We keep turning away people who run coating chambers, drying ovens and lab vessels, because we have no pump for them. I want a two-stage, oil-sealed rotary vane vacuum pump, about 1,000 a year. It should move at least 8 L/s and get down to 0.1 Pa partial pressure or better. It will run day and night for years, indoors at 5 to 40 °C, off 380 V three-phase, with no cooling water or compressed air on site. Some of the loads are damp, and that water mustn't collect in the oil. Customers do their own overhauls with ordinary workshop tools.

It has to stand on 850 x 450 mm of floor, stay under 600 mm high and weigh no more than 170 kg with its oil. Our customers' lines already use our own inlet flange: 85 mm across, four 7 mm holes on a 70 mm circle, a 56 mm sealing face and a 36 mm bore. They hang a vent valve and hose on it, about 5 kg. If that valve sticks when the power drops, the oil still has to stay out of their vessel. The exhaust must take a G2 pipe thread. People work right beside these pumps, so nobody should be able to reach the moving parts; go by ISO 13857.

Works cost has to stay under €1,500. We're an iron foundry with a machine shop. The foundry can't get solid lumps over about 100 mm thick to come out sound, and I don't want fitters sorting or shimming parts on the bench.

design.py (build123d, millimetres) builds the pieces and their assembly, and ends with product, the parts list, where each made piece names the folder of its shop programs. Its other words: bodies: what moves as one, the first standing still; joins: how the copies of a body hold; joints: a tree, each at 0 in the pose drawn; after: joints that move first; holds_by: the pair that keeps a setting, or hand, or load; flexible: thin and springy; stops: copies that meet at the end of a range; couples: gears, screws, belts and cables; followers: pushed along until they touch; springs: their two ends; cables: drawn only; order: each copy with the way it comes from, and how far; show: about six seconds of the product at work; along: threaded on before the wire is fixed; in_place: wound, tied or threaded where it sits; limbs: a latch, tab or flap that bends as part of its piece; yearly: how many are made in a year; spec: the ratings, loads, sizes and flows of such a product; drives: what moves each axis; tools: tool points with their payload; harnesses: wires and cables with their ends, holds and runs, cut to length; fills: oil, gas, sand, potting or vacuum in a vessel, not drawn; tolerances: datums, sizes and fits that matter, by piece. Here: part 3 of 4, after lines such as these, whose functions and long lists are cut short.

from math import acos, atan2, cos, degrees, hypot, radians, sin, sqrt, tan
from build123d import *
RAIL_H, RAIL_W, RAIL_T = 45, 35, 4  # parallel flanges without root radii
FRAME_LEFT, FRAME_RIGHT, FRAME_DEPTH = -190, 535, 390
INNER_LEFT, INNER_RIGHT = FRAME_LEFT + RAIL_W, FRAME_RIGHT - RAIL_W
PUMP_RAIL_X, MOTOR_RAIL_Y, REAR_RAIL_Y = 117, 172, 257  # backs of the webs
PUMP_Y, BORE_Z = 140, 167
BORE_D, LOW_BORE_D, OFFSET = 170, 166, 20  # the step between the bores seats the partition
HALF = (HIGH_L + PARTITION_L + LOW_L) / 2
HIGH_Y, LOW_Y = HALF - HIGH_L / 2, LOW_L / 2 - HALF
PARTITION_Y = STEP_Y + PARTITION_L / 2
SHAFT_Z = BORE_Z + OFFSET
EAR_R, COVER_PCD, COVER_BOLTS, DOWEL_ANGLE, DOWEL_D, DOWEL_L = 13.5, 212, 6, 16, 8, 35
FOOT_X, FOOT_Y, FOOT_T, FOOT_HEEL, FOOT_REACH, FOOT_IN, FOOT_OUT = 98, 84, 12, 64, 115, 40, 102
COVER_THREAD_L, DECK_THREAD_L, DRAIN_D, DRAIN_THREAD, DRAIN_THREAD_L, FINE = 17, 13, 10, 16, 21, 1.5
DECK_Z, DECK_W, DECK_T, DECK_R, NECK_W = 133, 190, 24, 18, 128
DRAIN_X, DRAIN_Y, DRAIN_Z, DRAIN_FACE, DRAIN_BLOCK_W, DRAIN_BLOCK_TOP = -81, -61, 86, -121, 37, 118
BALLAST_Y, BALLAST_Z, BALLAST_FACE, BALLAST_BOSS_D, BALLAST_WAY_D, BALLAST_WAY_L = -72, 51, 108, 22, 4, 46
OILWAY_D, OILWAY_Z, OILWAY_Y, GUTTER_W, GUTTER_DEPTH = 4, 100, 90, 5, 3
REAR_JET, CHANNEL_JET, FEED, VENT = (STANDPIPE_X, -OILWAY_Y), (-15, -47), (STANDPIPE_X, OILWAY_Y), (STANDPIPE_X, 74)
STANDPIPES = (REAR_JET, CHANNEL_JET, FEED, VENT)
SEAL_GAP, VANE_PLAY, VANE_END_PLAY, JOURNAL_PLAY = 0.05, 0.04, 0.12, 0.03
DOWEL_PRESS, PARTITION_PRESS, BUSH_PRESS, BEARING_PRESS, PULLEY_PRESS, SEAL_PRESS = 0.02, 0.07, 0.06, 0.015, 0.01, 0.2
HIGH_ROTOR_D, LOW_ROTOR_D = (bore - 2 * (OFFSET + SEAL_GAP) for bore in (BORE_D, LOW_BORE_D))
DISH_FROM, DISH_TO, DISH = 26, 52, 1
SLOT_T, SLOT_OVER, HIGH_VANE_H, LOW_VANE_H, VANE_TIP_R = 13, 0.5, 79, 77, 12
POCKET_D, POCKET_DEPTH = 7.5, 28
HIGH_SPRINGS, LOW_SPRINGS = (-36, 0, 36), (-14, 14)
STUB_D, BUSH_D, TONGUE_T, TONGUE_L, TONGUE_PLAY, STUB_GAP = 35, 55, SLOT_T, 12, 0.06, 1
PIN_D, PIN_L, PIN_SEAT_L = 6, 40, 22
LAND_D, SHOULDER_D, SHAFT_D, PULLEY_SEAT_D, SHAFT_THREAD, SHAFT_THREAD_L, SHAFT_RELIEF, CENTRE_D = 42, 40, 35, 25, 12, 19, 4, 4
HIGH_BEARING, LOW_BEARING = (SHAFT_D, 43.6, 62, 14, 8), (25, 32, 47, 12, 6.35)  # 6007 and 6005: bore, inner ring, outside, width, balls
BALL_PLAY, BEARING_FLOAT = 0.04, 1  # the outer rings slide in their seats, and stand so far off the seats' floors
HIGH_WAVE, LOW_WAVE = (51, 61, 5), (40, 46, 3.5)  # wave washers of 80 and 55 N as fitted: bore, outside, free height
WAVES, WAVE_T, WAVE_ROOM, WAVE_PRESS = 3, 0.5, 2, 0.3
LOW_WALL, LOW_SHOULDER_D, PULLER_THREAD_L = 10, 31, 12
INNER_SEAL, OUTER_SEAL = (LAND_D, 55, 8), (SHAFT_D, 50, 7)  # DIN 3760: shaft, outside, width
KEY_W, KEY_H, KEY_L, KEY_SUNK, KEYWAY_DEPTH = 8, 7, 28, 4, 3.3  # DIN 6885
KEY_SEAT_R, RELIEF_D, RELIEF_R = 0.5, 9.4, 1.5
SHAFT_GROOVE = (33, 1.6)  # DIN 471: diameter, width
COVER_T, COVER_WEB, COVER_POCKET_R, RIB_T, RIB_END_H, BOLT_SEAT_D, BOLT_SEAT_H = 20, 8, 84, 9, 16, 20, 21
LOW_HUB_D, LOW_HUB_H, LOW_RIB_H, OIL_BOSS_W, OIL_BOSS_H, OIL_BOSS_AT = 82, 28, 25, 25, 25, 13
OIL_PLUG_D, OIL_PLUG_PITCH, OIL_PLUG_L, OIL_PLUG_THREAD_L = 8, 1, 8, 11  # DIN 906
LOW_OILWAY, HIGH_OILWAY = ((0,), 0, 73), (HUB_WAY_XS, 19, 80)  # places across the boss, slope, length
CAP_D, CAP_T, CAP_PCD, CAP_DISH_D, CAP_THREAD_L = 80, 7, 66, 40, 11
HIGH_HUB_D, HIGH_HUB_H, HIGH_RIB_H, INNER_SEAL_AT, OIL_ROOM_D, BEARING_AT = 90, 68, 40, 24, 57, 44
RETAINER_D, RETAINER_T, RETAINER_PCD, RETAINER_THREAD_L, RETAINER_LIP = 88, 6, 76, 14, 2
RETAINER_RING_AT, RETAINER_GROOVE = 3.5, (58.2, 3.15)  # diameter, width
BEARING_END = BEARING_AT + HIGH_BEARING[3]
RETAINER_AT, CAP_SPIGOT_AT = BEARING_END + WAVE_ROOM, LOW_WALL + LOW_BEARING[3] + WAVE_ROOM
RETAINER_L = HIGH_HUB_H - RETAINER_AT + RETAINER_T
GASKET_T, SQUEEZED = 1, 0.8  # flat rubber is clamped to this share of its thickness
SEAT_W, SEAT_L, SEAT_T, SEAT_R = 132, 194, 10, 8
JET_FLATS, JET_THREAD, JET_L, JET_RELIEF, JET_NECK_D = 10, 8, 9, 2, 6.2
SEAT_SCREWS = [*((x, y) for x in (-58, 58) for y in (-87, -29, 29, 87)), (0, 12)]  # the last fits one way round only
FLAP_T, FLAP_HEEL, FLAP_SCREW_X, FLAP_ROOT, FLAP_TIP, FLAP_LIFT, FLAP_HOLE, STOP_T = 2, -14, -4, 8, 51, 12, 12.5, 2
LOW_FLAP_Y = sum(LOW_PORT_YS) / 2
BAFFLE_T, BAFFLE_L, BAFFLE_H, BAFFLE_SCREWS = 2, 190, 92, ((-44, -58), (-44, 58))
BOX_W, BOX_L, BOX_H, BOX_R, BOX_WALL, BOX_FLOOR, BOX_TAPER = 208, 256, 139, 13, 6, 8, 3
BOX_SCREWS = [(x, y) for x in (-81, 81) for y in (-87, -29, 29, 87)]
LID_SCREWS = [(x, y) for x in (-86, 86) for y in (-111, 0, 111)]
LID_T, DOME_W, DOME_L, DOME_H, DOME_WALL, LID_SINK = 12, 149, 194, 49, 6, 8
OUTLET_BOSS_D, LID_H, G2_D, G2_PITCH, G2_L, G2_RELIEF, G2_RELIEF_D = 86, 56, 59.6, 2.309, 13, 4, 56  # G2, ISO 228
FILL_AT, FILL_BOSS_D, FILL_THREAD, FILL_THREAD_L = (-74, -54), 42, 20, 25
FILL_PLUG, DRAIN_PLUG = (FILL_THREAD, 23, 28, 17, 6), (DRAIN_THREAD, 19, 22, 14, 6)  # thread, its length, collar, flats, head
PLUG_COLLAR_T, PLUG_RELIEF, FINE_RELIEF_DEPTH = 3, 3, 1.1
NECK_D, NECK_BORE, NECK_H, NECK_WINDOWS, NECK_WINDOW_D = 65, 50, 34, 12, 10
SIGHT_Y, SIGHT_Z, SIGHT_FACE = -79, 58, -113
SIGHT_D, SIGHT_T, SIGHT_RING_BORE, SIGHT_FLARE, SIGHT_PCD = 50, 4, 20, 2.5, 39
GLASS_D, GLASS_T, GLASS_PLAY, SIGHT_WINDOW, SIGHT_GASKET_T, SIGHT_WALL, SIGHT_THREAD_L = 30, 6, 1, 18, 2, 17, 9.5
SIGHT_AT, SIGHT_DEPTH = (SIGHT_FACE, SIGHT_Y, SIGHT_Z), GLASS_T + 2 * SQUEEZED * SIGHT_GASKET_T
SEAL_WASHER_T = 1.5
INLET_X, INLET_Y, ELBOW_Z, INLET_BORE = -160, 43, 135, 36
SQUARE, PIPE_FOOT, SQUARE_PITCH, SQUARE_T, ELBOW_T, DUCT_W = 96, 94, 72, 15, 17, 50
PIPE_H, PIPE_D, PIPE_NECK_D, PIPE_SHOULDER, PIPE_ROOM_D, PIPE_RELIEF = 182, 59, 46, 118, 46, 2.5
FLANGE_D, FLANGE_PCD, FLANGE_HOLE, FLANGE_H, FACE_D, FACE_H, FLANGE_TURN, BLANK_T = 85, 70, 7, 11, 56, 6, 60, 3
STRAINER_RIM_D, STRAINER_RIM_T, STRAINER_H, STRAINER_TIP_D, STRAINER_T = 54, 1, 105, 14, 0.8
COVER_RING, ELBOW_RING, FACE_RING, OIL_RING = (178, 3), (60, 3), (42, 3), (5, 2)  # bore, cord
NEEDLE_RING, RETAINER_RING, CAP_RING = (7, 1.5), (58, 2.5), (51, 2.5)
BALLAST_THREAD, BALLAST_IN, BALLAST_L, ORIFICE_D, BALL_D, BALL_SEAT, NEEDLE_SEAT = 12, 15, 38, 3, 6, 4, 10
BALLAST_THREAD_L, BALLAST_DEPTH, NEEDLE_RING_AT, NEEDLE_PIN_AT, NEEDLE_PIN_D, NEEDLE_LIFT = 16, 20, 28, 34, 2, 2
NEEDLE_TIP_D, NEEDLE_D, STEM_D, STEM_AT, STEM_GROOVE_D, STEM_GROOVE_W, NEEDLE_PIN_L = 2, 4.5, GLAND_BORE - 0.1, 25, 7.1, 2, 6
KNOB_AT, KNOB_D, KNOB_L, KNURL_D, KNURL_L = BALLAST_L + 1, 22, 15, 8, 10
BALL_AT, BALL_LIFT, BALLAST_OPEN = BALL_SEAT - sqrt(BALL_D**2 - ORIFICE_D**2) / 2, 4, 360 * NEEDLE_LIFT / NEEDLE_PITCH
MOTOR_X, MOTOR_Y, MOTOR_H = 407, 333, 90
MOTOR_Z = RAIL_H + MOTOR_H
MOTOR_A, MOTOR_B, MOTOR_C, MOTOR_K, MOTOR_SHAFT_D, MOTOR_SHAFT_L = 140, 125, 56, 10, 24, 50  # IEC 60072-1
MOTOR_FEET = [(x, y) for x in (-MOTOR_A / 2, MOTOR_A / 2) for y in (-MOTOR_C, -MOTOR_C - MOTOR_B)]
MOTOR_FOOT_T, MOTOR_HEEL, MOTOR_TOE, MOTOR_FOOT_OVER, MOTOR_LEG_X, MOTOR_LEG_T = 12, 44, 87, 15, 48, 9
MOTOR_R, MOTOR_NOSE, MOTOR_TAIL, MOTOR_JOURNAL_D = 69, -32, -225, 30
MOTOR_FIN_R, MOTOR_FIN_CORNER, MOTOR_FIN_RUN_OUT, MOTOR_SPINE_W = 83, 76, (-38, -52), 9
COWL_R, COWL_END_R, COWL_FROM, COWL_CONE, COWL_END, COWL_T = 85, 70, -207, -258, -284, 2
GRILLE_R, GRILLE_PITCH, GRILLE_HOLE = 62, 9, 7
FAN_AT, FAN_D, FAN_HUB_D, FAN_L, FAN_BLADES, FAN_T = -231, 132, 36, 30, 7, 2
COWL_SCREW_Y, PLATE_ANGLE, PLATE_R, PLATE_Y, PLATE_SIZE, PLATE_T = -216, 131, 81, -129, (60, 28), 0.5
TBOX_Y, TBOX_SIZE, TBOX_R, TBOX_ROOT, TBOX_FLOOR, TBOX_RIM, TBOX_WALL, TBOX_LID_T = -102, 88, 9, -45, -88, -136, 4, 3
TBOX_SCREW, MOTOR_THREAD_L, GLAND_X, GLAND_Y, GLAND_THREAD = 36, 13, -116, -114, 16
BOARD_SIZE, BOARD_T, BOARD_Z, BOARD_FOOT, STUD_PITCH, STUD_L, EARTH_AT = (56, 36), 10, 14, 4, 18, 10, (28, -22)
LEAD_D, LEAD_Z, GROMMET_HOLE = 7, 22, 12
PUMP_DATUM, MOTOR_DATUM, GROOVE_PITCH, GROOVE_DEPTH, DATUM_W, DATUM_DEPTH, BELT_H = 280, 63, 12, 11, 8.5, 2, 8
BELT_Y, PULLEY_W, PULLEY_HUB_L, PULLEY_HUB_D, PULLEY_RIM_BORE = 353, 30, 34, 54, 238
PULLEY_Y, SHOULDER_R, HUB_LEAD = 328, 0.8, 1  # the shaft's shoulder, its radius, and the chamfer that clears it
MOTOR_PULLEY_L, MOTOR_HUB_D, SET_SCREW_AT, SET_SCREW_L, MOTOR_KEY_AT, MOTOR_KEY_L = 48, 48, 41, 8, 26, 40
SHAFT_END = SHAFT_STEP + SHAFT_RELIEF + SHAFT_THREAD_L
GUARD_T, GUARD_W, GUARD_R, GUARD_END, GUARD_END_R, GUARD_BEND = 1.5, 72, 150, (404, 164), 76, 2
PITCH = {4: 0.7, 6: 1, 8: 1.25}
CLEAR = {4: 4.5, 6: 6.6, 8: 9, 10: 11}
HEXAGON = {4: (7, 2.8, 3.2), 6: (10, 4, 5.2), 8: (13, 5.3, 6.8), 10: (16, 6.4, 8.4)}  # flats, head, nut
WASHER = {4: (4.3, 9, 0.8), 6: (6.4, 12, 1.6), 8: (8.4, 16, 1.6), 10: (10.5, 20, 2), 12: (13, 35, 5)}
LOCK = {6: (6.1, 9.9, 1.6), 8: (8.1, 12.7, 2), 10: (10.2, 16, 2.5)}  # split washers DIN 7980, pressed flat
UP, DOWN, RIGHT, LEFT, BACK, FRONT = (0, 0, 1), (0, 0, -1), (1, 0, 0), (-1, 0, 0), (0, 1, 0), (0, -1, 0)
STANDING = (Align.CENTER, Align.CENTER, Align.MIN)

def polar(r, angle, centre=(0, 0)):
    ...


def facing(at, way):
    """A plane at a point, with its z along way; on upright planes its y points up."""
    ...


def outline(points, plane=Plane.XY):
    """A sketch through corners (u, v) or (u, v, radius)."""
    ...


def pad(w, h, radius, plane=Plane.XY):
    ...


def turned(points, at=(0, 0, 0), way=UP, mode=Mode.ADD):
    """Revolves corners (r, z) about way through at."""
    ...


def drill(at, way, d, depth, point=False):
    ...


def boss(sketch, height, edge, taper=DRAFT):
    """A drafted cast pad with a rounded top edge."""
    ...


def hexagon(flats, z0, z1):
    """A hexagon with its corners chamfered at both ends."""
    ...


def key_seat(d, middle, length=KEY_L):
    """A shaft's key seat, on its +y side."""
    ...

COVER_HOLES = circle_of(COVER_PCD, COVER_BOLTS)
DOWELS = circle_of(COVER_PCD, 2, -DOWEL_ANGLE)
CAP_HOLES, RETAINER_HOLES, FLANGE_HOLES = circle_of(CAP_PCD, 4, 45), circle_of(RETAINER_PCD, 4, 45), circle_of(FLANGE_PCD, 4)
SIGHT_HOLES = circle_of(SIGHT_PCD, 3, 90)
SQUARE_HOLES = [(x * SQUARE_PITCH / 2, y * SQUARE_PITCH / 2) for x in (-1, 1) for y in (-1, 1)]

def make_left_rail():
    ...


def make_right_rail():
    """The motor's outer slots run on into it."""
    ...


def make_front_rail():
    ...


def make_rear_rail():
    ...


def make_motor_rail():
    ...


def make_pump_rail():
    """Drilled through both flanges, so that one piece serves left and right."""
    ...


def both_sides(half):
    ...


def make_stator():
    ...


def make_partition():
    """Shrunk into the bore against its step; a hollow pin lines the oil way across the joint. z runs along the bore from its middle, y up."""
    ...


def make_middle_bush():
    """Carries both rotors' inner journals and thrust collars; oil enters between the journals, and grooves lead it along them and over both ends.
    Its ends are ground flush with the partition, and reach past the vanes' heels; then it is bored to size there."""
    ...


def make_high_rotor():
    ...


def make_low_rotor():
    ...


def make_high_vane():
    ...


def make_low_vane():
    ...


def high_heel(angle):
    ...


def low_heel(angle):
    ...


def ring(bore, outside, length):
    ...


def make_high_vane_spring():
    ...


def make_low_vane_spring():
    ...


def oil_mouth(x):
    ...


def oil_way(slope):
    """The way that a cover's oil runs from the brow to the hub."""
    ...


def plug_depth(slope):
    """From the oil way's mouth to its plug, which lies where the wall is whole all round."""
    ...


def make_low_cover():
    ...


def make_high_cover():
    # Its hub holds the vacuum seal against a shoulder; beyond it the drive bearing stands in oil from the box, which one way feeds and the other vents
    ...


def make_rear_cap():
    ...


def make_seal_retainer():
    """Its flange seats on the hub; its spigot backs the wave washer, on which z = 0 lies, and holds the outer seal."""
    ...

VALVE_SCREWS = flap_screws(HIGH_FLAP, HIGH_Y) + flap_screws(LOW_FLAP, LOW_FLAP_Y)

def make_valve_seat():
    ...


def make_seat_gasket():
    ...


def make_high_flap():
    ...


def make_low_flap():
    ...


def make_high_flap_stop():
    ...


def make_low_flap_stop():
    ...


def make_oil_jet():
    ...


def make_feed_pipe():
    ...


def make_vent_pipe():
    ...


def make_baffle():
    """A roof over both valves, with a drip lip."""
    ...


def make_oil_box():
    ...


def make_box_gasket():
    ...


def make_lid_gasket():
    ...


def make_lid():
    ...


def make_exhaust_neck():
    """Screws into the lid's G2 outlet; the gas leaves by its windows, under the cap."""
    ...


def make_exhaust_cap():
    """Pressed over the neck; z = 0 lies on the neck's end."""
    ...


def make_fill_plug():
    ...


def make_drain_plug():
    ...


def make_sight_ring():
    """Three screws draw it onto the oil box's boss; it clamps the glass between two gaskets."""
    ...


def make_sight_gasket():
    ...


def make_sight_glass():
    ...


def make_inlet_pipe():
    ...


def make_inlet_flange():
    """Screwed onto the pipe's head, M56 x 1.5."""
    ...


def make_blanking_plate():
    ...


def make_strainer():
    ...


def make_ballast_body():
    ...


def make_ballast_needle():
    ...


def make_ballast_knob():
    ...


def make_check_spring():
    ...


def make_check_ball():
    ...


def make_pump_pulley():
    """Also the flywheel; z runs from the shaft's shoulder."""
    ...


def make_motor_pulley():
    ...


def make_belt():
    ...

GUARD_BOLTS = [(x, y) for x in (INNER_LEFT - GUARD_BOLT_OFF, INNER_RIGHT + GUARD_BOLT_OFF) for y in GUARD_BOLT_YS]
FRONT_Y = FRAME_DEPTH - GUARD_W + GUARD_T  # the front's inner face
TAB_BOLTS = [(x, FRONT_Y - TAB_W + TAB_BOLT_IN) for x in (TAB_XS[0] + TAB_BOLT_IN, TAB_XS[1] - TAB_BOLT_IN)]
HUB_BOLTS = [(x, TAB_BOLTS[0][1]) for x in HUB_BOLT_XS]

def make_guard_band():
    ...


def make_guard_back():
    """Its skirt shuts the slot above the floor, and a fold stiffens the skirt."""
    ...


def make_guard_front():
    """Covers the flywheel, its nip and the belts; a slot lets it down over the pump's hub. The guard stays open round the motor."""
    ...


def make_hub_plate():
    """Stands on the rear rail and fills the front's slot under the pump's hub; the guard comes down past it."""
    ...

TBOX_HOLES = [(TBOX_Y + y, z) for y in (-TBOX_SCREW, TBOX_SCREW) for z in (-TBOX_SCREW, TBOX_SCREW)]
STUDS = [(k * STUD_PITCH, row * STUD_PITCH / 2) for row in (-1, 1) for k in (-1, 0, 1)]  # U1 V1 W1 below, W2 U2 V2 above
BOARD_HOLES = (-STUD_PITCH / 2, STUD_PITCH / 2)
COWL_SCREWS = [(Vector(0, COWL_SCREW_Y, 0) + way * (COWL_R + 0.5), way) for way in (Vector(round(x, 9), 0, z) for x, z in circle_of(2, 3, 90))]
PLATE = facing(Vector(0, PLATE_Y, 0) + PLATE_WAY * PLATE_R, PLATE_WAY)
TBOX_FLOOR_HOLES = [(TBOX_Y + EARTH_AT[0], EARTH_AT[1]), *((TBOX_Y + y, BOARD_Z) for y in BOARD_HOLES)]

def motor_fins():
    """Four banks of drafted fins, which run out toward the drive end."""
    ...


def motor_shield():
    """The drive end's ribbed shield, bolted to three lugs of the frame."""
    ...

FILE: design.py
def motor_cowl():
    grille, reach = COWL_END + COWL_T, GRILLE_R - GRILLE_HOLE * 0.75
    count = 2 * GRILLE_R // GRILLE_PITCH
    with BuildPart() as cowl:
        turned([(COWL_R, COWL_FROM), (COWL_R, COWL_CONE, 10), (COWL_END_R, COWL_END, 5), (GRILLE_R + COWL_T, COWL_END), (GRILLE_R, grille), (0, grille),
                (0, grille + 1.5), (COWL_END_R - 1, grille + 1.5), (COWL_R - COWL_T, COWL_CONE + 1, 8), (COWL_R - COWL_T, COWL_FROM)], way=BACK)
        with BuildSketch(facing((0, COWL_END, 0), BACK)):
            with Locations([place for place in GridLocations(GRILLE_PITCH, GRILLE_PITCH, count, count).local_locations if place.position.length < reach]):
                Rectangle(GRILLE_HOLE, GRILLE_HOLE)
        extrude(amount=3 * COWL_T, mode=Mode.SUBTRACT)
        for at, way in COWL_SCREWS:
            turned([(0, -20), (5, -20), (5, 0), (0, 0)], at, way)
            drill(at, -way, 4, MOTOR_THREAD_L)
    return cowl.part


def make_motor_case():
    with BuildPart() as case:
        turned([(0, MOTOR_TAIL), (MOTOR_R, MOTOR_TAIL, 3), (MOTOR_R, MOTOR_NOSE), (0, MOTOR_NOSE)], way=BACK)
        add(motor_fins())
        spine = both_sides([(MOTOR_SPINE_W / 2 + 1, MOTOR_R - 2), (MOTOR_SPINE_W / 2, MOTOR_FIN_R, 2)])
        extrude(outline(spine, facing((0, COWL_FROM + 1, 0), BACK)), MOTOR_FIN_RUN_OUT[0] - COWL_FROM)
        add(motor_shield())
        add(motor_cowl())
        top, near, far = MOTOR_FOOT_T - MOTOR_H, MOTOR_FOOT_OVER - MOTOR_C, -MOTOR_FOOT_OVER - MOTOR_C - MOTOR_B
        for side in (-1, 1):
            sole = [(side * MOTOR_HEEL, near, 4), (side * MOTOR_TOE, near, 12), (side * MOTOR_TOE, far, 12), (side * MOTOR_HEEL, far, 4)]
            add(boss(outline(sole, Plane.XY.offset(-MOTOR_H)), MOTOR_FOOT_T, 2.5))
            leg = [(MOTOR_LEG_X, top - 1), (MOTOR_LEG_X + MOTOR_LEG_T, top - 1), polar(MOTOR_R - 2, -35), polar(MOTOR_R - 2, -55)]
            extrude(outline([(side * x, z) for x, z in leg], facing((0, near - 4, 0), FRONT)), near - far - 8)
        drill([(x, y, -MOTOR_H) for x, y in MOTOR_FEET], UP, MOTOR_K, MOTOR_FOOT_T)
        plate_pad = pad(PLATE_SIZE[0] + 4, PLATE_SIZE[1] + 2, 2, PLATE)
        extrude(plate_pad, MOTOR_R - 4 - PLATE_R)
        extrude(plate_pad, 5, mode=Mode.SUBTRACT)
        # Terminal box
        extrude(pad(TBOX_SIZE, TBOX_SIZE, TBOX_R, facing((TBOX_ROOT, TBOX_Y, 0), LEFT)), TBOX_ROOT - TBOX_RIM)
        with BuildSketch(facing((TBOX_FLOOR, TBOX_Y, 0), LEFT)):
            RectangleRounded(TBOX_SIZE - 2 * TBOX_WALL, TBOX_SIZE - 2 * TBOX_WALL, TBOX_R - TBOX_WALL)
            with GridLocations(2 * TBOX_SCREW, 2 * TBOX_SCREW, 2, 2):
                Circle(5.5, mode=Mode.SUBTRACT)
        extrude(amount=TBOX_FLOOR - TBOX_RIM, mode=Mode.SUBTRACT)
        drill([(TBOX_RIM, y, z) for y, z in TBOX_HOLES], RIGHT, 4, MOTOR_THREAD_L)
        drill([(TBOX_FLOOR, y, z) for y, z in TBOX_FLOOR_HOLES], RIGHT, 4, MOTOR_THREAD_L)
        drill((GLAND_X, GLAND_Y, -TBOX_SIZE / 2), UP, GLAND_THREAD, TBOX_WALL)
        drill((0, 0, 0), FRONT, MOTOR_JOURNAL_D + 0.2, -MOTOR_TAIL)
    return case.part


def make_motor_shaft():
    """With its fan; z runs outward from the shoulder."""
    r, journal, fan, hub = MOTOR_SHAFT_D / 2, MOTOR_JOURNAL_D / 2, FAN_D / 2, FAN_HUB_D / 2
    with BuildPart() as shaft:
        turned([(0, MOTOR_SHAFT_L), (r - 1, MOTOR_SHAFT_L), (r, MOTOR_SHAFT_L - 1), (r, 0), (journal, 0), (journal, FAN_AT),
                (fan, FAN_AT), (fan, FAN_AT - FAN_T), (hub, FAN_AT - 2 * FAN_T), (hub, FAN_AT - FAN_L), (0, FAN_AT - FAN_L)])
        with Locations((0, 0, FAN_AT - FAN_L / 2)), PolarLocations((fan + hub) / 2, FAN_BLADES):
            Box(fan - hub + 2 * FAN_T, FAN_T, FAN_L - FAN_T)
        key_seat(MOTOR_SHAFT_D, MOTOR_KEY_AT, MOTOR_KEY_L)
    return shaft.part


def make_rating_plate():
    with BuildPart() as plate:
        extrude(pad(*PLATE_SIZE, 2), PLATE_T)
        for side in (-1, 1):  # heads of its drive rivets
            turned([(0, 0), (2, 0), (2, PLATE_T + 1.2, 1), (0, PLATE_T + 1.2)], (side * (PLATE_SIZE[0] / 2 - 3.5), 0, 0))
    return plate.part


def make_terminal_lid():
    with BuildPart() as lid:
        extrude(pad(TBOX_SIZE, TBOX_SIZE, TBOX_R), TBOX_LID_T)
        add(boss(pad(TBOX_SIZE - 20, TBOX_SIZE - 20, 12, Plane.XY.offset(TBOX_LID_T)), 8, 4, taper=5))
        drill([(y - TBOX_Y, z, 0) for y, z in TBOX_HOLES], UP, CLEAR[4], TBOX_LID_T)
    return lid.part


def make_terminal_board():
    with BuildPart() as board:
        extrude(pad(*BOARD_SIZE, 4), BOARD_T)
        with Locations([(x, y, BOARD_T) for x, y in STUDS]):
            Cylinder(2, STUD_L, align=STANDING)
        for x in BOARD_HOLES:
            drill((x, 0, 0), UP, CLEAR[4], BOARD_T)
            drill((x, 0, BOARD_FOOT), UP, 9, BOARD_T - BOARD_FOOT)
    return board.part


def make_star_link():
    with BuildPart() as link:
        with BuildSketch():
            SlotCenterToCenter(2 * STUD_PITCH, 9)
            with GridLocations(STUD_PITCH, 0, 3, 1):
                Circle(CLEAR[4] / 2, mode=Mode.SUBTRACT)
        extrude(amount=WASHER[4][2])
    return link.part


def make_gland():
    with BuildPart() as gland:
        turned([(0, -8), (8, -8), (8, 0), (7.6, 0), (7.6, 5.5), (10.6, 5.5), (10.6, 19), (7.6, 25), (0, 25)])
        add(hexagon(19, 0, 3.5))
        drill((0, 0, -8), UP, LEAD_D, 33)
    return gland.part


def make_grommet():
    r = GROMMET_HOLE / 2
    with BuildPart() as grommet:
        turned([(LEAD_D / 2, -2.5), (r + 3, -2.5, 1), (r + 3, 0), (r, 0), (r, RAIL_T), (r + 1, RAIL_T), (r - 0.5, RAIL_T + 2.5), (LEAD_D / 2, RAIL_T + 2.5)])
    return grommet.part


# ---------------------------------------------------------------- Standard parts
def shank(d, length):
    turned([(0, -length), (d / 2 - 0.6, -length), (d / 2, 0.6 - length), (d / 2, 0), (0, 0)])


def socket(flats, top, depth):
    with BuildSketch(Plane.XY.offset(top)) as key:
        RegularPolygon(flats / sqrt(3), 6)
    extrude(key.sketch, -depth, mode=Mode.SUBTRACT)


def make_hex_bolt(d, length):
    with BuildPart() as bolt:
        add(hexagon(HEXAGON[d][0], 0, HEXAGON[d][1]))
        shank(d, length)
    return bolt.part


def make_cap_screw(d, length):
    head, flats = {6: (10, 5), 8: (13, 6)}[d]
    with BuildPart() as screw:
        turned([(0, 0), (head / 2, 0), (head / 2, 0.9 * d), (head / 2 - 0.09 * d, d), (0, d)])
        shank(d, length)
        socket(flats, d, 0.55 * d)
    return screw.part


def make_pan_screw():
    with BuildPart() as screw:
        turned([(0, 0), (4, 0), (4, 1.4), (2.45, 3.1), (0, 3.1)])
        shank(4, 12)
        with Locations((0, 0, 3.1)):
            Box(4, 0.9, 3.6, mode=Mode.SUBTRACT)
            Box(0.9, 4, 3.6, mode=Mode.SUBTRACT)
    return screw.part


def make_set_screw(d, length):
    with BuildPart() as screw:
        shank(d, length)
        socket(d / 2, 0, 0.39 * length)
    return screw.part


def make_nut(d):
    with BuildPart() as nut:
        add(hexagon(HEXAGON[d][0], 0, HEXAGON[d][2]))
        drill((0, 0, 0), UP, d, HEXAGON[d][2])
    return nut.part


def make_lock_nut():
    with BuildPart() as nut:
        add(hexagon(18, 0, 10.8))
        turned([(0, 10.8), (8.5, 10.8), (7.2, 14.4), (0, 14.4)])
        drill((0, 0, 0), UP, SHAFT_THREAD, 15)
    return nut.part


def make_lock_washer():
    with BuildPart() as washer:
        add(ring(WASHER[4][0], 8, WASHER[4][2]))
        with PolarLocations(4, 8):
            Box(1.6, 1.2, 2, mode=Mode.SUBTRACT)
    return washer.part


def make_carriage_bolt():
    """Its square neck keeps it from turning in the rail's slot."""
    with BuildPart() as bolt:
        turned([(0, 0), (9, 0), (9, 1), (4, 4.8, 6), (0, 4.8)])
        shank(8, 30)
        Box(8.4, 8.4, 3, align=(Align.CENTER, Align.CENTER, Align.MAX))
    return bolt.part


def make_spring_pin(d, length):
    with BuildPart() as pin:
        add(make_pin(d, length))
        drill((0, 0, 0), UP, 0.6 * d, length)
    return pin.part


def make_pin(d, length):
    with BuildPart() as pin:
        Cylinder(d / 2, length, align=STANDING)
        chamfer(pin.edges().filter_by(GeomType.CIRCLE), d / 10)
    return pin.part


def make_key(length):
    with BuildPart() as key:
        with BuildSketch():
            SlotOverall(length, KEY_W, rotation=90)
        extrude(amount=KEY_H)
        chamfer(key.faces().filter_by(Axis.Z).edges(), KEY_SEAT_R)
    return key.part


def make_o_ring(bore, cord):
    with BuildPart() as seal:
        Torus((bore + cord) / 2, cord / 2)
    return seal.part


def make_split_ring(bore, outside, thickness, gap):
    with BuildPart() as clip:
        add(ring(bore, outside, thickness))
        Box(gap, outside, thickness, align=(Align.CENTER, Align.MIN, Align.MIN), mode=Mode.SUBTRACT)
    return clip.part


def ball_row(bore, outside, width, ball, mode=Mode.ADD):
    with Locations((0, 0, width / 2)):
        Torus((bore + outside) / 4, ball / 2, mode=mode)


def make_inner_ring(bore, land, outside, width, ball):
    """Its deep groove takes the wave washer's thrust from the balls."""
    with BuildPart() as inner:
        add(ring(bore, land, width))
        ball_row(bore, outside, width, ball + BALL_PLAY, Mode.SUBTRACT)
    return inner.part


def make_outer_ring(bore, land, outside, width, ball):
    with BuildPart() as outer:
        add(ring(land + 0.2, outside, width))
        ball_row(bore, outside, width, ball)
    return outer.part


def make_wave_washer(bore, outside):
    swing, steps = (WAVE_ROOM + WAVE_PRESS - WAVE_T) / 2, 8
    stations = [(360 * k / steps / WAVES, swing * sin(radians(360 * k / steps)) - WAVE_ROOM / 2) for k in range(steps + 1)]
    with BuildPart() as wave:
        for angle, z in stations:
            with BuildSketch(facing((*polar((bore + outside) / 4, angle), z), (*polar(1, angle + 90), 0))):
                Rectangle((outside - bore) / 2, WAVE_T)
        loft()
    with BuildPart() as washer, PolarLocations(0, WAVES):
        add(wave.part)
    return washer.part


def make_lip_seal(shaft, outside, width):
    """Its open side toward +z."""
    lip, r = shaft / 2, (outside + SEAL_PRESS) / 2
    with BuildPart() as seal:
        turned([(lip + 1.5, 0), (r, 0), (r, width), (r - 2, width), (r - 2, 2), (lip + 3.5, 2), (lip + 3, width - 1), (lip + 1, width - 1), (lip - 0.2, width - 2.5)])
    return seal.part


# ---------------------------------------------------------------- Places in the machine
LOW_FACE, HIGH_FACE = PUMP_Y - HALF, PUMP_Y + HALF
DECK = BORE_Z + DECK_Z
BOX_Z = DECK + SQUEEZED * GASKET_T
SEAT_TOP = BOX_Z + SEAT_T
STOP_Z = SEAT_TOP + WASHER[6][2]
LID_Z = BOX_Z + BOX_H + SQUEEZED * GASKET_T
INLET = Vector(INLET_X, PUMP_Y + INLET_Y, BORE_Z + ELBOW_Z)
BALLAST = Vector(BALLAST_FACE + SEAL_WASHER_T, PUMP_Y + BALLAST_Y, BORE_Z + BALLAST_Z)
MOTOR = Vector(MOTOR_X, MOTOR_Y, MOTOR_Z)
BOARD = facing(MOTOR + (TBOX_FLOOR, TBOX_Y, BOARD_Z), LEFT)
EARTH = MOTOR + (TBOX_FLOOR, TBOX_Y + EARTH_AT[0], EARTH_AT[1])
GLAND = MOTOR + (GLAND_X, GLAND_Y, -TBOX_SIZE / 2)
PUMP_FEET = [(x, PUMP_Y + y) for x in (-FOOT_X, FOOT_X) for y in (-FOOT_Y, FOOT_Y)]
HIGH_SPRING_X = high_heel(90) + POCKET_DEPTH
LOW_SPRING_ZS = (SHAFT_Z - low_heel(180) - POCKET_DEPTH, SHAFT_Z + low_heel(0) + POCKET_DEPTH)


def put(at, way=UP):
    return facing(at, way).location


def on_shaft(y, way=BACK):
    return put((0, y, SHAFT_Z), way)


def clamped(thickness):
    """Sets a gasket midway into the two faces that squeeze it."""
    return Pos(0, 0, (SQUEEZED - 1) * thickness / 2)


if __name__ == "__main__":
    low_cover, high_cover = put((0, LOW_FACE, BORE_Z), FRONT), put((0, HIGH_FACE, BORE_Z), BACK)
    oil_ways = [(cover, x, slope) for cover, (xs, slope, _) in ((high_cover, HIGH_OILWAY), (low_cover, LOW_OILWAY)) for x in xs]
    retainer, rear_cap = on_shaft(HIGH_FACE + RETAINER_AT), on_shaft(LOW_FACE - LOW_HUB_H, FRONT)
    high_rotor, low_rotor = on_shaft(PUMP_Y + HIGH_Y), on_shaft(PUMP_Y + LOW_Y)
    sight = put((SIGHT_FACE, PUMP_Y + SIGHT_Y, BOX_Z + SIGHT_Z), LEFT)
    drain = put((DRAIN_FACE, PUMP_Y + DRAIN_Y, BORE_Z + DRAIN_Z), LEFT)
    filler = Pos(FILL_AT[0], PUMP_Y + FILL_AT[1], LID_Z + LID_H)
    mouth = Pos(INLET + (0, 0, PIPE_H)) * Rot(0, 0, FLANGE_TURN)
    pump_rail, high_vane, low_vane, belt = make_pump_rail(), make_high_vane(), make_low_vane(), make_belt()
    high_spring, low_spring, jet, sight_gasket = make_high_vane_spring(), make_low_vane_spring(), make_oil_jet(), make_sight_gasket()
    cover_ring, dowel, pan_screw, carriage_bolt = make_o_ring(*COVER_RING), make_pin(DOWEL_D, DOWEL_L), make_pan_screw(), make_carriage_bolt()
    oil_ring, oil_plug = make_o_ring(*OIL_RING), make_set_screw(OIL_PLUG_D, OIL_PLUG_L)
    m6x16, flange_bolt, m8x30, m8x35, m10x30 = (make_hex_bolt(*size) for size in ((6, 16), (6, 30), (8, 30), (8, 35), (10, 30)))
    m6x12, m6x20, m8x20 = (make_cap_screw(*size) for size in ((6, 12), (6, 20), (8, 20)))
    lock = {d: make_split_ring(*sizes, 0.8) for d, sizes in LOCK.items()}
    nut, washer = {d: make_nut(d) for d in HEXAGON}, {d: ring(*sizes) for d, sizes in WASHER.items()}

    assembly = Compound(children=[
        Pos(INNER_LEFT, 0, 0) * Rot(0, 0, 90) * make_left_rail(),  # Left rail-1
        Pos(INNER_RIGHT, 0, 0) * Rot(0, 0, 90) * make_right_rail(),  # Right rail-1
        Pos(INNER_LEFT, RAIL_W, 0) * make_front_rail(),  # Front rail-1
        Pos(INNER_LEFT, REAR_RAIL_Y, 0) * make_rear_rail(),  # Rear rail-1
        Pos(-PUMP_RAIL_X, RAIL_W, RAIL_H) * Rot(0, 180, 90) * pump_rail,  # Pump rail-1
        Pos(PUMP_RAIL_X, RAIL_W, 0) * Rot(0, 0, 90) * pump_rail,  # Pump rail-2
        Pos(PUMP_RAIL_X, MOTOR_RAIL_Y, 0) * make_motor_rail(),  # Motor rail-1

        Pos(0, PUMP_Y, BORE_Z) * make_stator(),  # Stator-1
        *[put((x, y, RAIL_H - RAIL_T), DOWN) * Rot(0, 0, 30) * m10x30 for x, y in PUMP_FEET],  # Foot bolt
        *[Pos(x, y, RAIL_H + FOOT_T) * washer[10] for x, y in PUMP_FEET],  # Foot washer
        *[Pos(x, y, RAIL_H + FOOT_T + WASHER[10][2]) * lock[10] for x, y in PUMP_FEET],  # Foot lock washer
        *[Pos(x, y, RAIL_H + FOOT_T + WASHER[10][2] + LOCK[10][2]) * nut[10] for x, y in PUMP_FEET],  # Foot nut
        put((0, PUMP_Y + PARTITION_Y, BORE_Z), BACK) * make_partition(),  # Partition-1
        on_shaft(PUMP_Y + PARTITION_Y) * make_middle_bush(),  # Middle bush-1
        Pos(0, PUMP_Y + PARTITION_Y, BORE_Z + (BORE_D - PIN_L) / 2) * make_spring_pin(PIN_D, PIN_L),  # Partition pin-1

        high_rotor * make_high_rotor(),  # High rotor-1
        *[high_rotor * Rot(0, 0, a) * Pos(high_heel(90), 0, 0) * high_vane for a in (0, 180)],  # High vane
        *[put((-HIGH_SPRING_X, PUMP_Y + HIGH_Y + y, SHAFT_Z), RIGHT) * high_spring for y in HIGH_SPRINGS],  # High vane spring
        low_rotor * make_low_rotor(),  # Low rotor-1
        *[low_rotor * Rot(0, 0, 90 + a) * Pos(low_heel(a), 0, 0) * low_vane for a in (0, 180)],  # Low vane
        *[Pos(0, PUMP_Y + LOW_Y + y, LOW_SPRING_ZS[0]) * low_spring for y in LOW_SPRINGS],  # Low vane spring

        high_cover * make_high_cover(),  # High cover-1
        low_cover * make_low_cover(),  # Low cover-1
        *[cover * Pos(0, 0, COVER_RING[1] / 4) * cover_ring for cover in (high_cover, low_cover)],  # Cover O-ring
        *[cover * Pos(x, y, COVER_T + 1 - DOWEL_L) * dowel for cover in (high_cover, low_cover) for x, y in DOWELS],  # Cover dowel
        *[cover * Pos(x, y, BOLT_SEAT_H) * m8x35 for cover in (high_cover, low_cover) for x, y in COVER_HOLES],  # Cover bolt
        on_shaft(HIGH_FACE + INNER_SEAL_AT) * make_lip_seal(*INNER_SEAL),  # Lip seal-1
        on_shaft(HIGH_FACE + BEARING_AT) * make_inner_ring(*HIGH_BEARING),  # Drive bearing inner-1
        on_shaft(HIGH_FACE + BEARING_AT) * make_outer_ring(*HIGH_BEARING),  # Drive bearing outer-1
        on_shaft(HIGH_FACE + BEARING_END) * make_split_ring(SHAFT_GROOVE[0], 41, 1.5, 5),  # Shaft circlip-1
        retainer * make_wave_washer(*HIGH_WAVE[:2]),  # Drive wave washer-1
        retainer * make_seal_retainer(),  # Seal retainer-1
        retainer * Pos(0, 0, RETAINER_RING_AT) * make_o_ring(*RETAINER_RING),  # Retainer O-ring-1
        retainer * put((0, 0, RETAINER_L - RETAINER_LIP), DOWN) * make_lip_seal(*OUTER_SEAL),  # Outer lip seal-1
        *[retainer * Pos(x, y, RETAINER_L) * m6x16 for x, y in RETAINER_HOLES],  # Retainer screw
        on_shaft(LOW_FACE - LOW_WALL, FRONT) * make_inner_ring(*LOW_BEARING),  # Rear bearing inner-1
        on_shaft(LOW_FACE - LOW_WALL, FRONT) * make_outer_ring(*LOW_BEARING),  # Rear bearing outer-1
        *[cover * Pos(x, OILWAY_Z, OIL_RING[1] / 4) * oil_ring for cover, x, _ in oil_ways],  # Oil way O-ring
        *[cover * put(oil_mouth(x) + oil_way(slope) * plug_depth(slope), -oil_way(slope)) * oil_plug for cover, x, slope in oil_ways],  # Oil way plug
        on_shaft(LOW_FACE - CAP_SPIGOT_AT, FRONT) * make_wave_washer(*LOW_WAVE[:2]),  # Rear wave washer-1
        rear_cap * Pos(0, 0, -CAP_RING[1] / 4) * make_o_ring(*CAP_RING),  # Cap O-ring-1
        rear_cap * make_rear_cap(),  # Rear cap-1
        *[rear_cap * Pos(x, y, CAP_T) * m6x16 for x, y in CAP_HOLES],  # Cap screw

        Pos(0, PUMP_Y, DECK) * clamped(GASKET_T) * make_seat_gasket(),  # Seat gasket-1

        Pos(0, PUMP_Y, BOX_Z) * make_valve_seat(),  # Valve seat-1
        *[Pos(x, PUMP_Y + y, SEAT_TOP) * lock[6] for x, y in SEAT_SCREWS],  # Seat washer
        *[Pos(x, PUMP_Y + y, SEAT_TOP + LOCK[6][2]) * m6x20 for x, y in SEAT_SCREWS],  # Seat screw
        *[Pos(x, PUMP_Y + y, SEAT_TOP) * jet for x, y in (REAR_JET, CHANNEL_JET)],  # Oil jet
        Pos(FEED[0], PUMP_Y + FEED[1], SEAT_TOP) * make_feed_pipe(),  # Feed pipe-1
        Pos(VENT[0], PUMP_Y + VENT[1], SEAT_TOP) * make_vent_pipe(),  # Vent pipe-1
        Pos(0, PUMP_Y + HIGH_Y, SEAT_TOP) * make_high_flap(),  # High flap-1
        Pos(0, PUMP_Y + LOW_FLAP_Y, SEAT_TOP) * make_low_flap(),  # Low flap-1
        *[Pos(x, PUMP_Y + y, SEAT_TOP) * washer[6] for x, y in VALVE_SCREWS],  # Flap spacer
        Pos(0, PUMP_Y + HIGH_Y, STOP_Z) * make_high_flap_stop(),  # High flap stop-1
        Pos(0, PUMP_Y + LOW_FLAP_Y, STOP_Z) * make_low_flap_stop(),  # Low flap stop-1
        *[Pos(x, PUMP_Y + y, STOP_Z + STOP_T) * lock[6] for x, y in VALVE_SCREWS],  # Valve washer
        *[Pos(x, PUMP_Y + y, STOP_Z + STOP_T + LOCK[6][2]) * m6x12 for x, y in VALVE_SCREWS],  # Valve screw
        Pos(0, PUMP_Y, SEAT_TOP) * make_baffle(),  # Baffle-1
        *[Pos(x, PUMP_Y + y, SEAT_TOP + BAFFLE_T) * lock[6] for x, y in BAFFLE_SCREWS],  # Baffle washer
        *[Pos(x, PUMP_Y + y, SEAT_TOP + BAFFLE_T + LOCK[6][2]) * m6x12 for x, y in BAFFLE_SCREWS],  # Baffle screw

        Pos(0, PUMP_Y, DECK) * clamped(GASKET_T) * make_box_gasket(),  # Box gasket-1
        Pos(0, PUMP_Y, BOX_Z) * make_oil_box(),  # Oil box-1
        *[Pos(x, PUMP_Y + y, BOX_Z + BOX_FLOOR) * lock[8] for x, y in BOX_SCREWS],  # Box washer
        *[Pos(x, PUMP_Y + y, BOX_Z + BOX_FLOOR + LOCK[8][2]) * m8x20 for x, y in BOX_SCREWS],  # Box screw
        *[sight * Pos(0, 0, -z) * clamped(SIGHT_GASKET_T) * sight_gasket for z in (SIGHT_DEPTH, SQUEEZED * SIGHT_GASKET_T)],  # Sight gasket
        sight * Pos(0, 0, SQUEEZED * SIGHT_GASKET_T - SIGHT_DEPTH) * make_sight_glass(),  # Sight glass-1
        sight * make_sight_ring(),  # Sight ring-1
        *[sight * Pos(x, y, SIGHT_T) * pan_screw for x, y in SIGHT_HOLES],  # Sight screw
        Pos(0, PUMP_Y, BOX_Z + BOX_H) * clamped(GASKET_T) * make_lid_gasket(),  # Lid gasket-1
        Pos(0, PUMP_Y, LID_Z) * make_lid(),  # Lid-1
        *[Pos(x, PUMP_Y + y, LID_Z + LID_T - LID_SINK) * m8x20 for x, y in LID_SCREWS],  # Lid screw
        Pos(0, PUMP_Y, LID_Z + LID_H) * make_exhaust_neck(),  # Exhaust neck-1
        Pos(0, PUMP_Y, LID_Z + LID_H + NECK_H) * make_exhaust_cap(),  # Exhaust cap-1
        filler * ring(20.2, 26, SEAL_WASHER_T),  # Fill washer-1
        filler * Pos(0, 0, SEAL_WASHER_T) * make_fill_plug(),  # Fill plug-1
        drain * ring(16.2, 22, SEAL_WASHER_T),  # Drain washer-1
        drain * Pos(0, 0, SEAL_WASHER_T) * make_drain_plug(),  # Drain plug-1

        Pos(INLET - (0, 0, STRAINER_RIM_T)) * make_strainer(),  # Strainer-1
        Pos(INLET - (0, 0, ELBOW_RING[1] / 4)) * make_o_ring(*ELBOW_RING),  # Elbow O-ring-1
        Pos(INLET) * make_inlet_pipe(),  # Inlet pipe-1
        *[Pos(INLET + (x, y, SQUARE_T)) * m8x30 for x, y in SQUARE_HOLES],  # Inlet bolt
        mouth * Pos(0, 0, -FACE_H - FLANGE_H) * make_inlet_flange(),  # Inlet flange-1
        mouth * Pos(0, 0, -FACE_RING[1] / 4) * make_o_ring(*FACE_RING),  # Flange O-ring-1
        mouth * make_blanking_plate(),  # Blanking plate-1
        *[mouth * Rot(0, 0, 90 * k) * put((FLANGE_PCD / 2, 0, -FACE_H - FLANGE_H), DOWN) * Rot(0, 0, 30) * flange_bolt for k in range(4)],  # Flange bolt
        *[mouth * Pos(x, y, BLANK_T) * nut[6] for x, y in FLANGE_HOLES],  # Flange nut

        put(BALLAST, LEFT) * ring(12.2, 18, SEAL_WASHER_T),  # Ballast washer-1
        put(BALLAST, RIGHT) * make_ballast_body(),  # Ballast body-1
        put(BALLAST, RIGHT) * make_ballast_needle(),  # Ballast needle-1
        put(BALLAST + (KNOB_AT, 0, 0), RIGHT) * make_ballast_knob(),  # Ballast knob-1
        put(BALLAST + (NEEDLE_RING_AT, 0, 0), RIGHT) * make_o_ring(*NEEDLE_RING),  # Needle O-ring-1
        put(BALLAST + (NEEDLE_PIN_AT, 0, -STEM_GROOVE_D / 2 - 0.1), DOWN) * make_spring_pin(NEEDLE_PIN_D, NEEDLE_PIN_L),  # Needle stop pin-1
        put(BALLAST + (BALL_AT, 0, 0), RIGHT) * make_check_ball(),  # Check ball-1
        put(BALLAST - (BALLAST_DEPTH + SEAL_WASHER_T, 0, 0), RIGHT) * make_check_spring(),  # Check spring-1

        Pos(MOTOR) * make_motor_case(),  # Motor case-1
        put(MOTOR, BACK) * make_motor_shaft(),  # Motor shaft-1
        Pos(MOTOR) * PLATE.location * make_rating_plate(),  # Rating plate-1
        *[put(MOTOR + at, way) * pan_screw for at, way in COWL_SCREWS],  # Cowl screw
        *[put((MOTOR_X + x, MOTOR_Y + y, RAIL_H - RAIL_T), DOWN) * carriage_bolt for x, y in MOTOR_FEET],  # Motor bolt
        *[Pos(MOTOR_X + x, MOTOR_Y + y, RAIL_H + MOTOR_FOOT_T) * washer[8] for x, y in MOTOR_FEET],  # Motor washer
        *[Pos(MOTOR_X + x, MOTOR_Y + y, RAIL_H + MOTOR_FOOT_T + WASHER[8][2]) * lock[8] for x, y in MOTOR_FEET],  # Motor lock washer
        *[Pos(MOTOR_X + x, MOTOR_Y + y, RAIL_H + MOTOR_FOOT_T + WASHER[8][2] + LOCK[8][2]) * nut[8] for x, y in MOTOR_FEET],  # Motor nut
        BOARD.location * make_terminal_board(),  # Terminal board-1
        *[BOARD.location * Pos(x, 0, BOARD_FOOT) * pan_screw for x in BOARD_HOLES],  # Board screw
        BOARD.location * Pos(0, STUD_PITCH / 2, BOARD_T) * make_star_link(),  # Star link-1
        *[BOARD.location * Pos(x, y, BOARD_T) * washer[4] for x, y in STUDS[:3]],  # Terminal washer
        *[BOARD.location * Pos(x, y, BOARD_T + WASHER[4][2]) * nut[4] for x, y in STUDS],  # Terminal nut
        put(EARTH, LEFT) * make_lock_washer(),  # Earth lock washer-1
        put(EARTH - (WASHER[4][2], 0, 0), LEFT) * pan_screw,  # Earth screw-1
        put(MOTOR + (TBOX_RIM, TBOX_Y, 0), LEFT) * make_terminal_lid(),  # Terminal lid-1
        *[put(MOTOR + (TBOX_RIM - TBOX_LID_T, y, z), LEFT) * pan_screw for y, z in TBOX_HOLES],  # Terminal lid screw
        put(GLAND, DOWN) * make_gland(),  # Gland-1
        put((INNER_RIGHT, GLAND.Y, LEAD_Z), RIGHT) * make_grommet(),  # Grommet-1

        Pos(0, PULLEY_Y + PULLEY_HUB_L / 2, SHAFT_Z + PULLEY_SEAT_D / 2 - KEY_SUNK) * make_key(KEY_L),  # Pump key-1
        on_shaft(PULLEY_Y) * make_pump_pulley(),  # Pump pulley-1
        on_shaft(PULLEY_Y + PULLEY_HUB_L) * washer[12],  # Pulley washer-1
        on_shaft(PULLEY_Y + PULLEY_HUB_L + WASHER[12][2]) * make_lock_nut(),  # Pulley nut-1
        Pos(MOTOR + (0, MOTOR_KEY_AT, MOTOR_SHAFT_D / 2 - KEY_SUNK)) * make_key(MOTOR_KEY_L),  # Motor key-1
        put(MOTOR, BACK) * make_motor_pulley(),  # Motor pulley-1
        Pos(MOTOR + (0, SET_SCREW_AT, MOTOR_SHAFT_D / 2 - KEY_SUNK + KEY_H + SET_SCREW_L)) * make_set_screw(6, SET_SCREW_L),  # Pulley set screw-1
        *[on_shaft(BELT_Y + side * GROOVE_PITCH / 2, FRONT) * belt for side in (-1, 1)],  # Belt

        Pos(0, FRAME_DEPTH, 0) * make_guard_band(),  # Guard band-1
        Pos(0, FRAME_DEPTH, 0) * make_guard_back(),  # Guard back-1
        Pos(0, FRONT_Y, 0) * make_guard_front(),  # Guard front-1
        Pos(0, FRONT_Y, 0) * make_hub_plate(),  # Hub plate-1
        *[Pos(x, y, RAIL_H + GUARD_T) * washer[6] for x, y in GUARD_BOLTS + TAB_BOLTS + HUB_BOLTS],  # Guard washer
        *[Pos(x, y, RAIL_H + GUARD_T + WASHER[6][2]) * m6x16 for x, y in GUARD_BOLTS],  # Guard bolt
        *[put((x, y, RAIL_H - RAIL_T), DOWN) * lock[6] for x, y in GUARD_BOLTS],  # Guard lock washer
        *[put((x, y, RAIL_H - RAIL_T - LOCK[6][2]), DOWN) * nut[6] for x, y in GUARD_BOLTS],  # Guard nut
        *[Pos(x, y, RAIL_H + GUARD_T + WASHER[6][2]) * lock[6] for x, y in TAB_BOLTS + HUB_BOLTS],  # Tab lock washer
        *[Pos(x, y, RAIL_H + GUARD_T + WASHER[6][2] + LOCK[6][2]) * m6x16 for x, y in TAB_BOLTS + HUB_BOLTS],  # Tab bolt
    ])


# ---------------------------------------------------------------- The product
GREEN, BLUE = "#46a08f paint", "#5f9cc0 paint"
IRON, STEEL, SHEET, NBR, BRASS = "cast iron", "mild steel S235", "steel DC01", "rubber NBR", "brass C360"
MOTOR_NAME = "three-phase induction motor IEC 90L B3, 4-pole, 380 V 1.1 kW 1420 rpm"


def made(name, material, finish, **more):
    return {name: {"folder": name.lower().replace(" ", "_"), "material": material, "finish": finish, **more}}


def thread(male, d, pitch, start, end):
    """start and end are points, or heights on the piece's z axis."""
    start, end = ([*p] if isinstance(p, tuple) else [0, 0, p] for p in (start, end))
    return {"male": male, "d": d, "pitch": pitch, "from": start, "to": end}


def copies(name, last, first=1):
    return [f"{name}-{k}" for k in range(first, last + 1)]


def step(what, way=None, travel=40):
    names = [what] if isinstance(what, str) else what
    return {"put": names, "from": way, "travel": travel} if way else {"put": names}


def route(what, *moves):
    return {**step(what), "path": moves}


def ground(*points, place=0.008):
    return [{"at": point, "place": place, "ra": 0.8} for point in points]


def rotor_limits(d, collar, lands, way, journal, *seats):
    """The drum, its lands from the thrust collar, and the broached flanks of its slot, which way is square to; the journal and the seats (d, z) run true with the drum."""
    rounds, thrust = [(STUB_D - JOURNAL_PLAY, journal), *seats], [*polar(DISH_FROM - 3, 45), collar]
    return {"datums": [thrust],
            "features": [*ground(*([*polar(DISH_TO + 6, 45), z] for z in lands)),
                         *({"at": Vector(way) * side * SLOT_T / 2, "place": 0.012, "ra": 1.6} for side in (-1, 1)),
                         {"at": Vector(way) * d / 2, "size": "h6", "position": 0.012, "ra": 0.8},
                         *({"at": [0, -size / 2, z], "size": "h5", "position": 0.012, "ra": 0.4} for size, z in rounds)]}


def vane_limits(height, length):
    return {"features": ground(*([height / 2, 0, side * (length - VANE_END_PLAY) / 2] for side in (-1, 1)),
                               *([height / 2, side * (SLOT_T - VANE_PLAY) / 2, length / 3] for side in (-1, 1)))}


def cover_limits(bearing, at):
    """The running face, and the seat in which the bearing's outer ring slides."""
    return {"datums": [[0, -COVER_POCKET_R / 2, 0]], "features": [{"at": [0, OFFSET - bearing[2] / 2, at + bearing[3] / 2], "size": "H7", "ra": 0.8}]}


def wave_washer(bore, outside, free, grams):
    return {"bought": f"bearing preload wave washer {bore}x{outside}x{WAVE_T}, free height {free}", "material": "spring steel", "finish": "blackened steel",
            "grams": grams, "flexible": True}


def lip_seal(size, grams):
    return {"bought": "radial shaft seal DIN 3760 A {}x{}x{} NBR".format(*size), "material": NBR, "finish": "black rubber", "grams": grams}


def lock_washers(d, grams, *names):
    return {name: {"bought": f"split lock washer DIN 7980 M{d}", "material": "spring steel", "finish": "zinc steel", "grams": grams} for name in names}


def o_ring(size):
    return {"bought": f"ORING {size[0]}x{size[1]}", "material": NBR}


VANES = [("high vane 1", "High vane-1", HIGH_Y, LEFT, 90, high_heel), ("high vane 2", "High vane-2", HIGH_Y, RIGHT, 90, high_heel),
         ("low vane 1", "Low vane-1", LOW_Y, UP, 0, low_heel), ("low vane 2", "Low vane-2", LOW_Y, DOWN, 180, low_heel)]
STANDPIPE_THREADS = [thread(True, JET_THREAD, PITCH[JET_THREAD], -JET_RELIEF, -JET_L)]
OUTLET = (0, PUMP_Y, LID_Z + LID_H)
CRESCENT = polar(HIGH_ROTOR_D / 2 + 6, 10, (0, SHAFT_Z))

product = {
    "name": "belt-driven two-stage rotary vane vacuum pump, 8 L/s",
    "yearly": 1000,
    "pieces": {
        **made("Left rail", STEEL, GREEN), **made("Right rail", STEEL, GREEN), **made("Front rail", STEEL, GREEN),
        **made("Rear rail", STEEL, GREEN), **made("Pump rail", STEEL, GREEN), **made("Motor rail", STEEL, GREEN),
        **made("Stator", IRON, GREEN, threads=[
            thread(False, DRAIN_THREAD, FINE, (DRAIN_FACE, DRAIN_Y, DRAIN_Z), (DRAIN_FACE + DRAIN_THREAD_L, DRAIN_Y, DRAIN_Z)),
            thread(False, BALLAST_THREAD, FINE, (BALLAST_FACE, BALLAST_Y, BALLAST_Z), (BALLAST_FACE - BALLAST_THREAD_L, BALLAST_Y, BALLAST_Z))]),
        **made("Partition", IRON, "cast iron"),
        **made("Middle bush", "bronze CuSn12", "bronze"),
        **made("High rotor", "ductile iron GJS-600", "steel", threads=[thread(True, SHAFT_THREAD, 1.75, SHAFT_END, SHAFT_END - SHAFT_THREAD_L)]),
        **made("Low rotor", "ductile iron", "steel"),
        **made("High vane", IRON, "cast iron"), **made("Low vane", IRON, "cast iron"),
        **made("High vane spring", "spring steel", "steel"), **made("Low vane spring", "spring steel", "steel"),
        **made("High cover", IRON, GREEN), **made("Low cover", IRON, GREEN), **made("Rear cap", IRON, GREEN),
        **made("Seal retainer", STEEL, GREEN),
        **made("Seat gasket", NBR, "black rubber"),
        **made("Valve seat", IRON, "cast iron", threads=[thread(False, JET_THREAD, PITCH[JET_THREAD], (x, y, SEAT_T), (x, y, 0)) for x, y in STANDPIPES]),
        **made("Oil jet", BRASS, "brass", threads=STANDPIPE_THREADS),
        **made("Feed pipe", BRASS, "brass", threads=STANDPIPE_THREADS), **made("Vent pipe", BRASS, "brass", threads=STANDPIPE_THREADS),
        **made("High flap", NBR, "black rubber"), **made("Low flap", NBR, "black rubber"),
        **made("High flap stop", SHEET, "steel"), **made("Low flap stop", SHEET, "steel"), **made("Baffle", SHEET, "zinc steel"),
        **made("Box gasket", NBR, "black rubber"), **made("Lid gasket", NBR, "black rubber"), **made("Sight gasket", NBR, "black rubber"),
        **made("Oil box", IRON, GREEN), **made("Sight ring", "aluminium 6061-T6", "aluminium"),
        **made("Lid", IRON, GREEN, threads=[thread(False, G2_D, G2_PITCH, LID_H, LID_H - G2_L),
                                            thread(False, FILL_THREAD, FINE, (*FILL_AT, LID_H), (*FILL_AT, LID_H - FILL_THREAD_L))]),
        **made("Exhaust neck", STEEL, "blackened steel", threads=[thread(True, G2_D, G2_PITCH, -G2_RELIEF, -G2_L)]),
        **made("Exhaust cap", IRON, GREEN),
        **made("Fill plug", "free-cutting steel 11SMnPb30", GREEN, threads=[thread(True, FILL_THREAD, FINE, -PLUG_RELIEF, -FILL_PLUG[1])]),
        **made("Drain plug", "free-cutting steel 11SMnPb30", GREEN, threads=[thread(True, DRAIN_THREAD, FINE, -PLUG_RELIEF, -DRAIN_PLUG[1])]),
        **made("Inlet pipe", IRON, GREEN, threads=[thread(True, FACE_D, FINE, PIPE_H, PIPE_H - FACE_H - FLANGE_H + PIPE_RELIEF)]),
        **made("Inlet flange", STEEL, "zinc steel", threads=[thread(False, FACE_D, FINE, 0, FLANGE_H)]),
        **made("Blanking plate", "stainless steel 304", "stainless steel"),
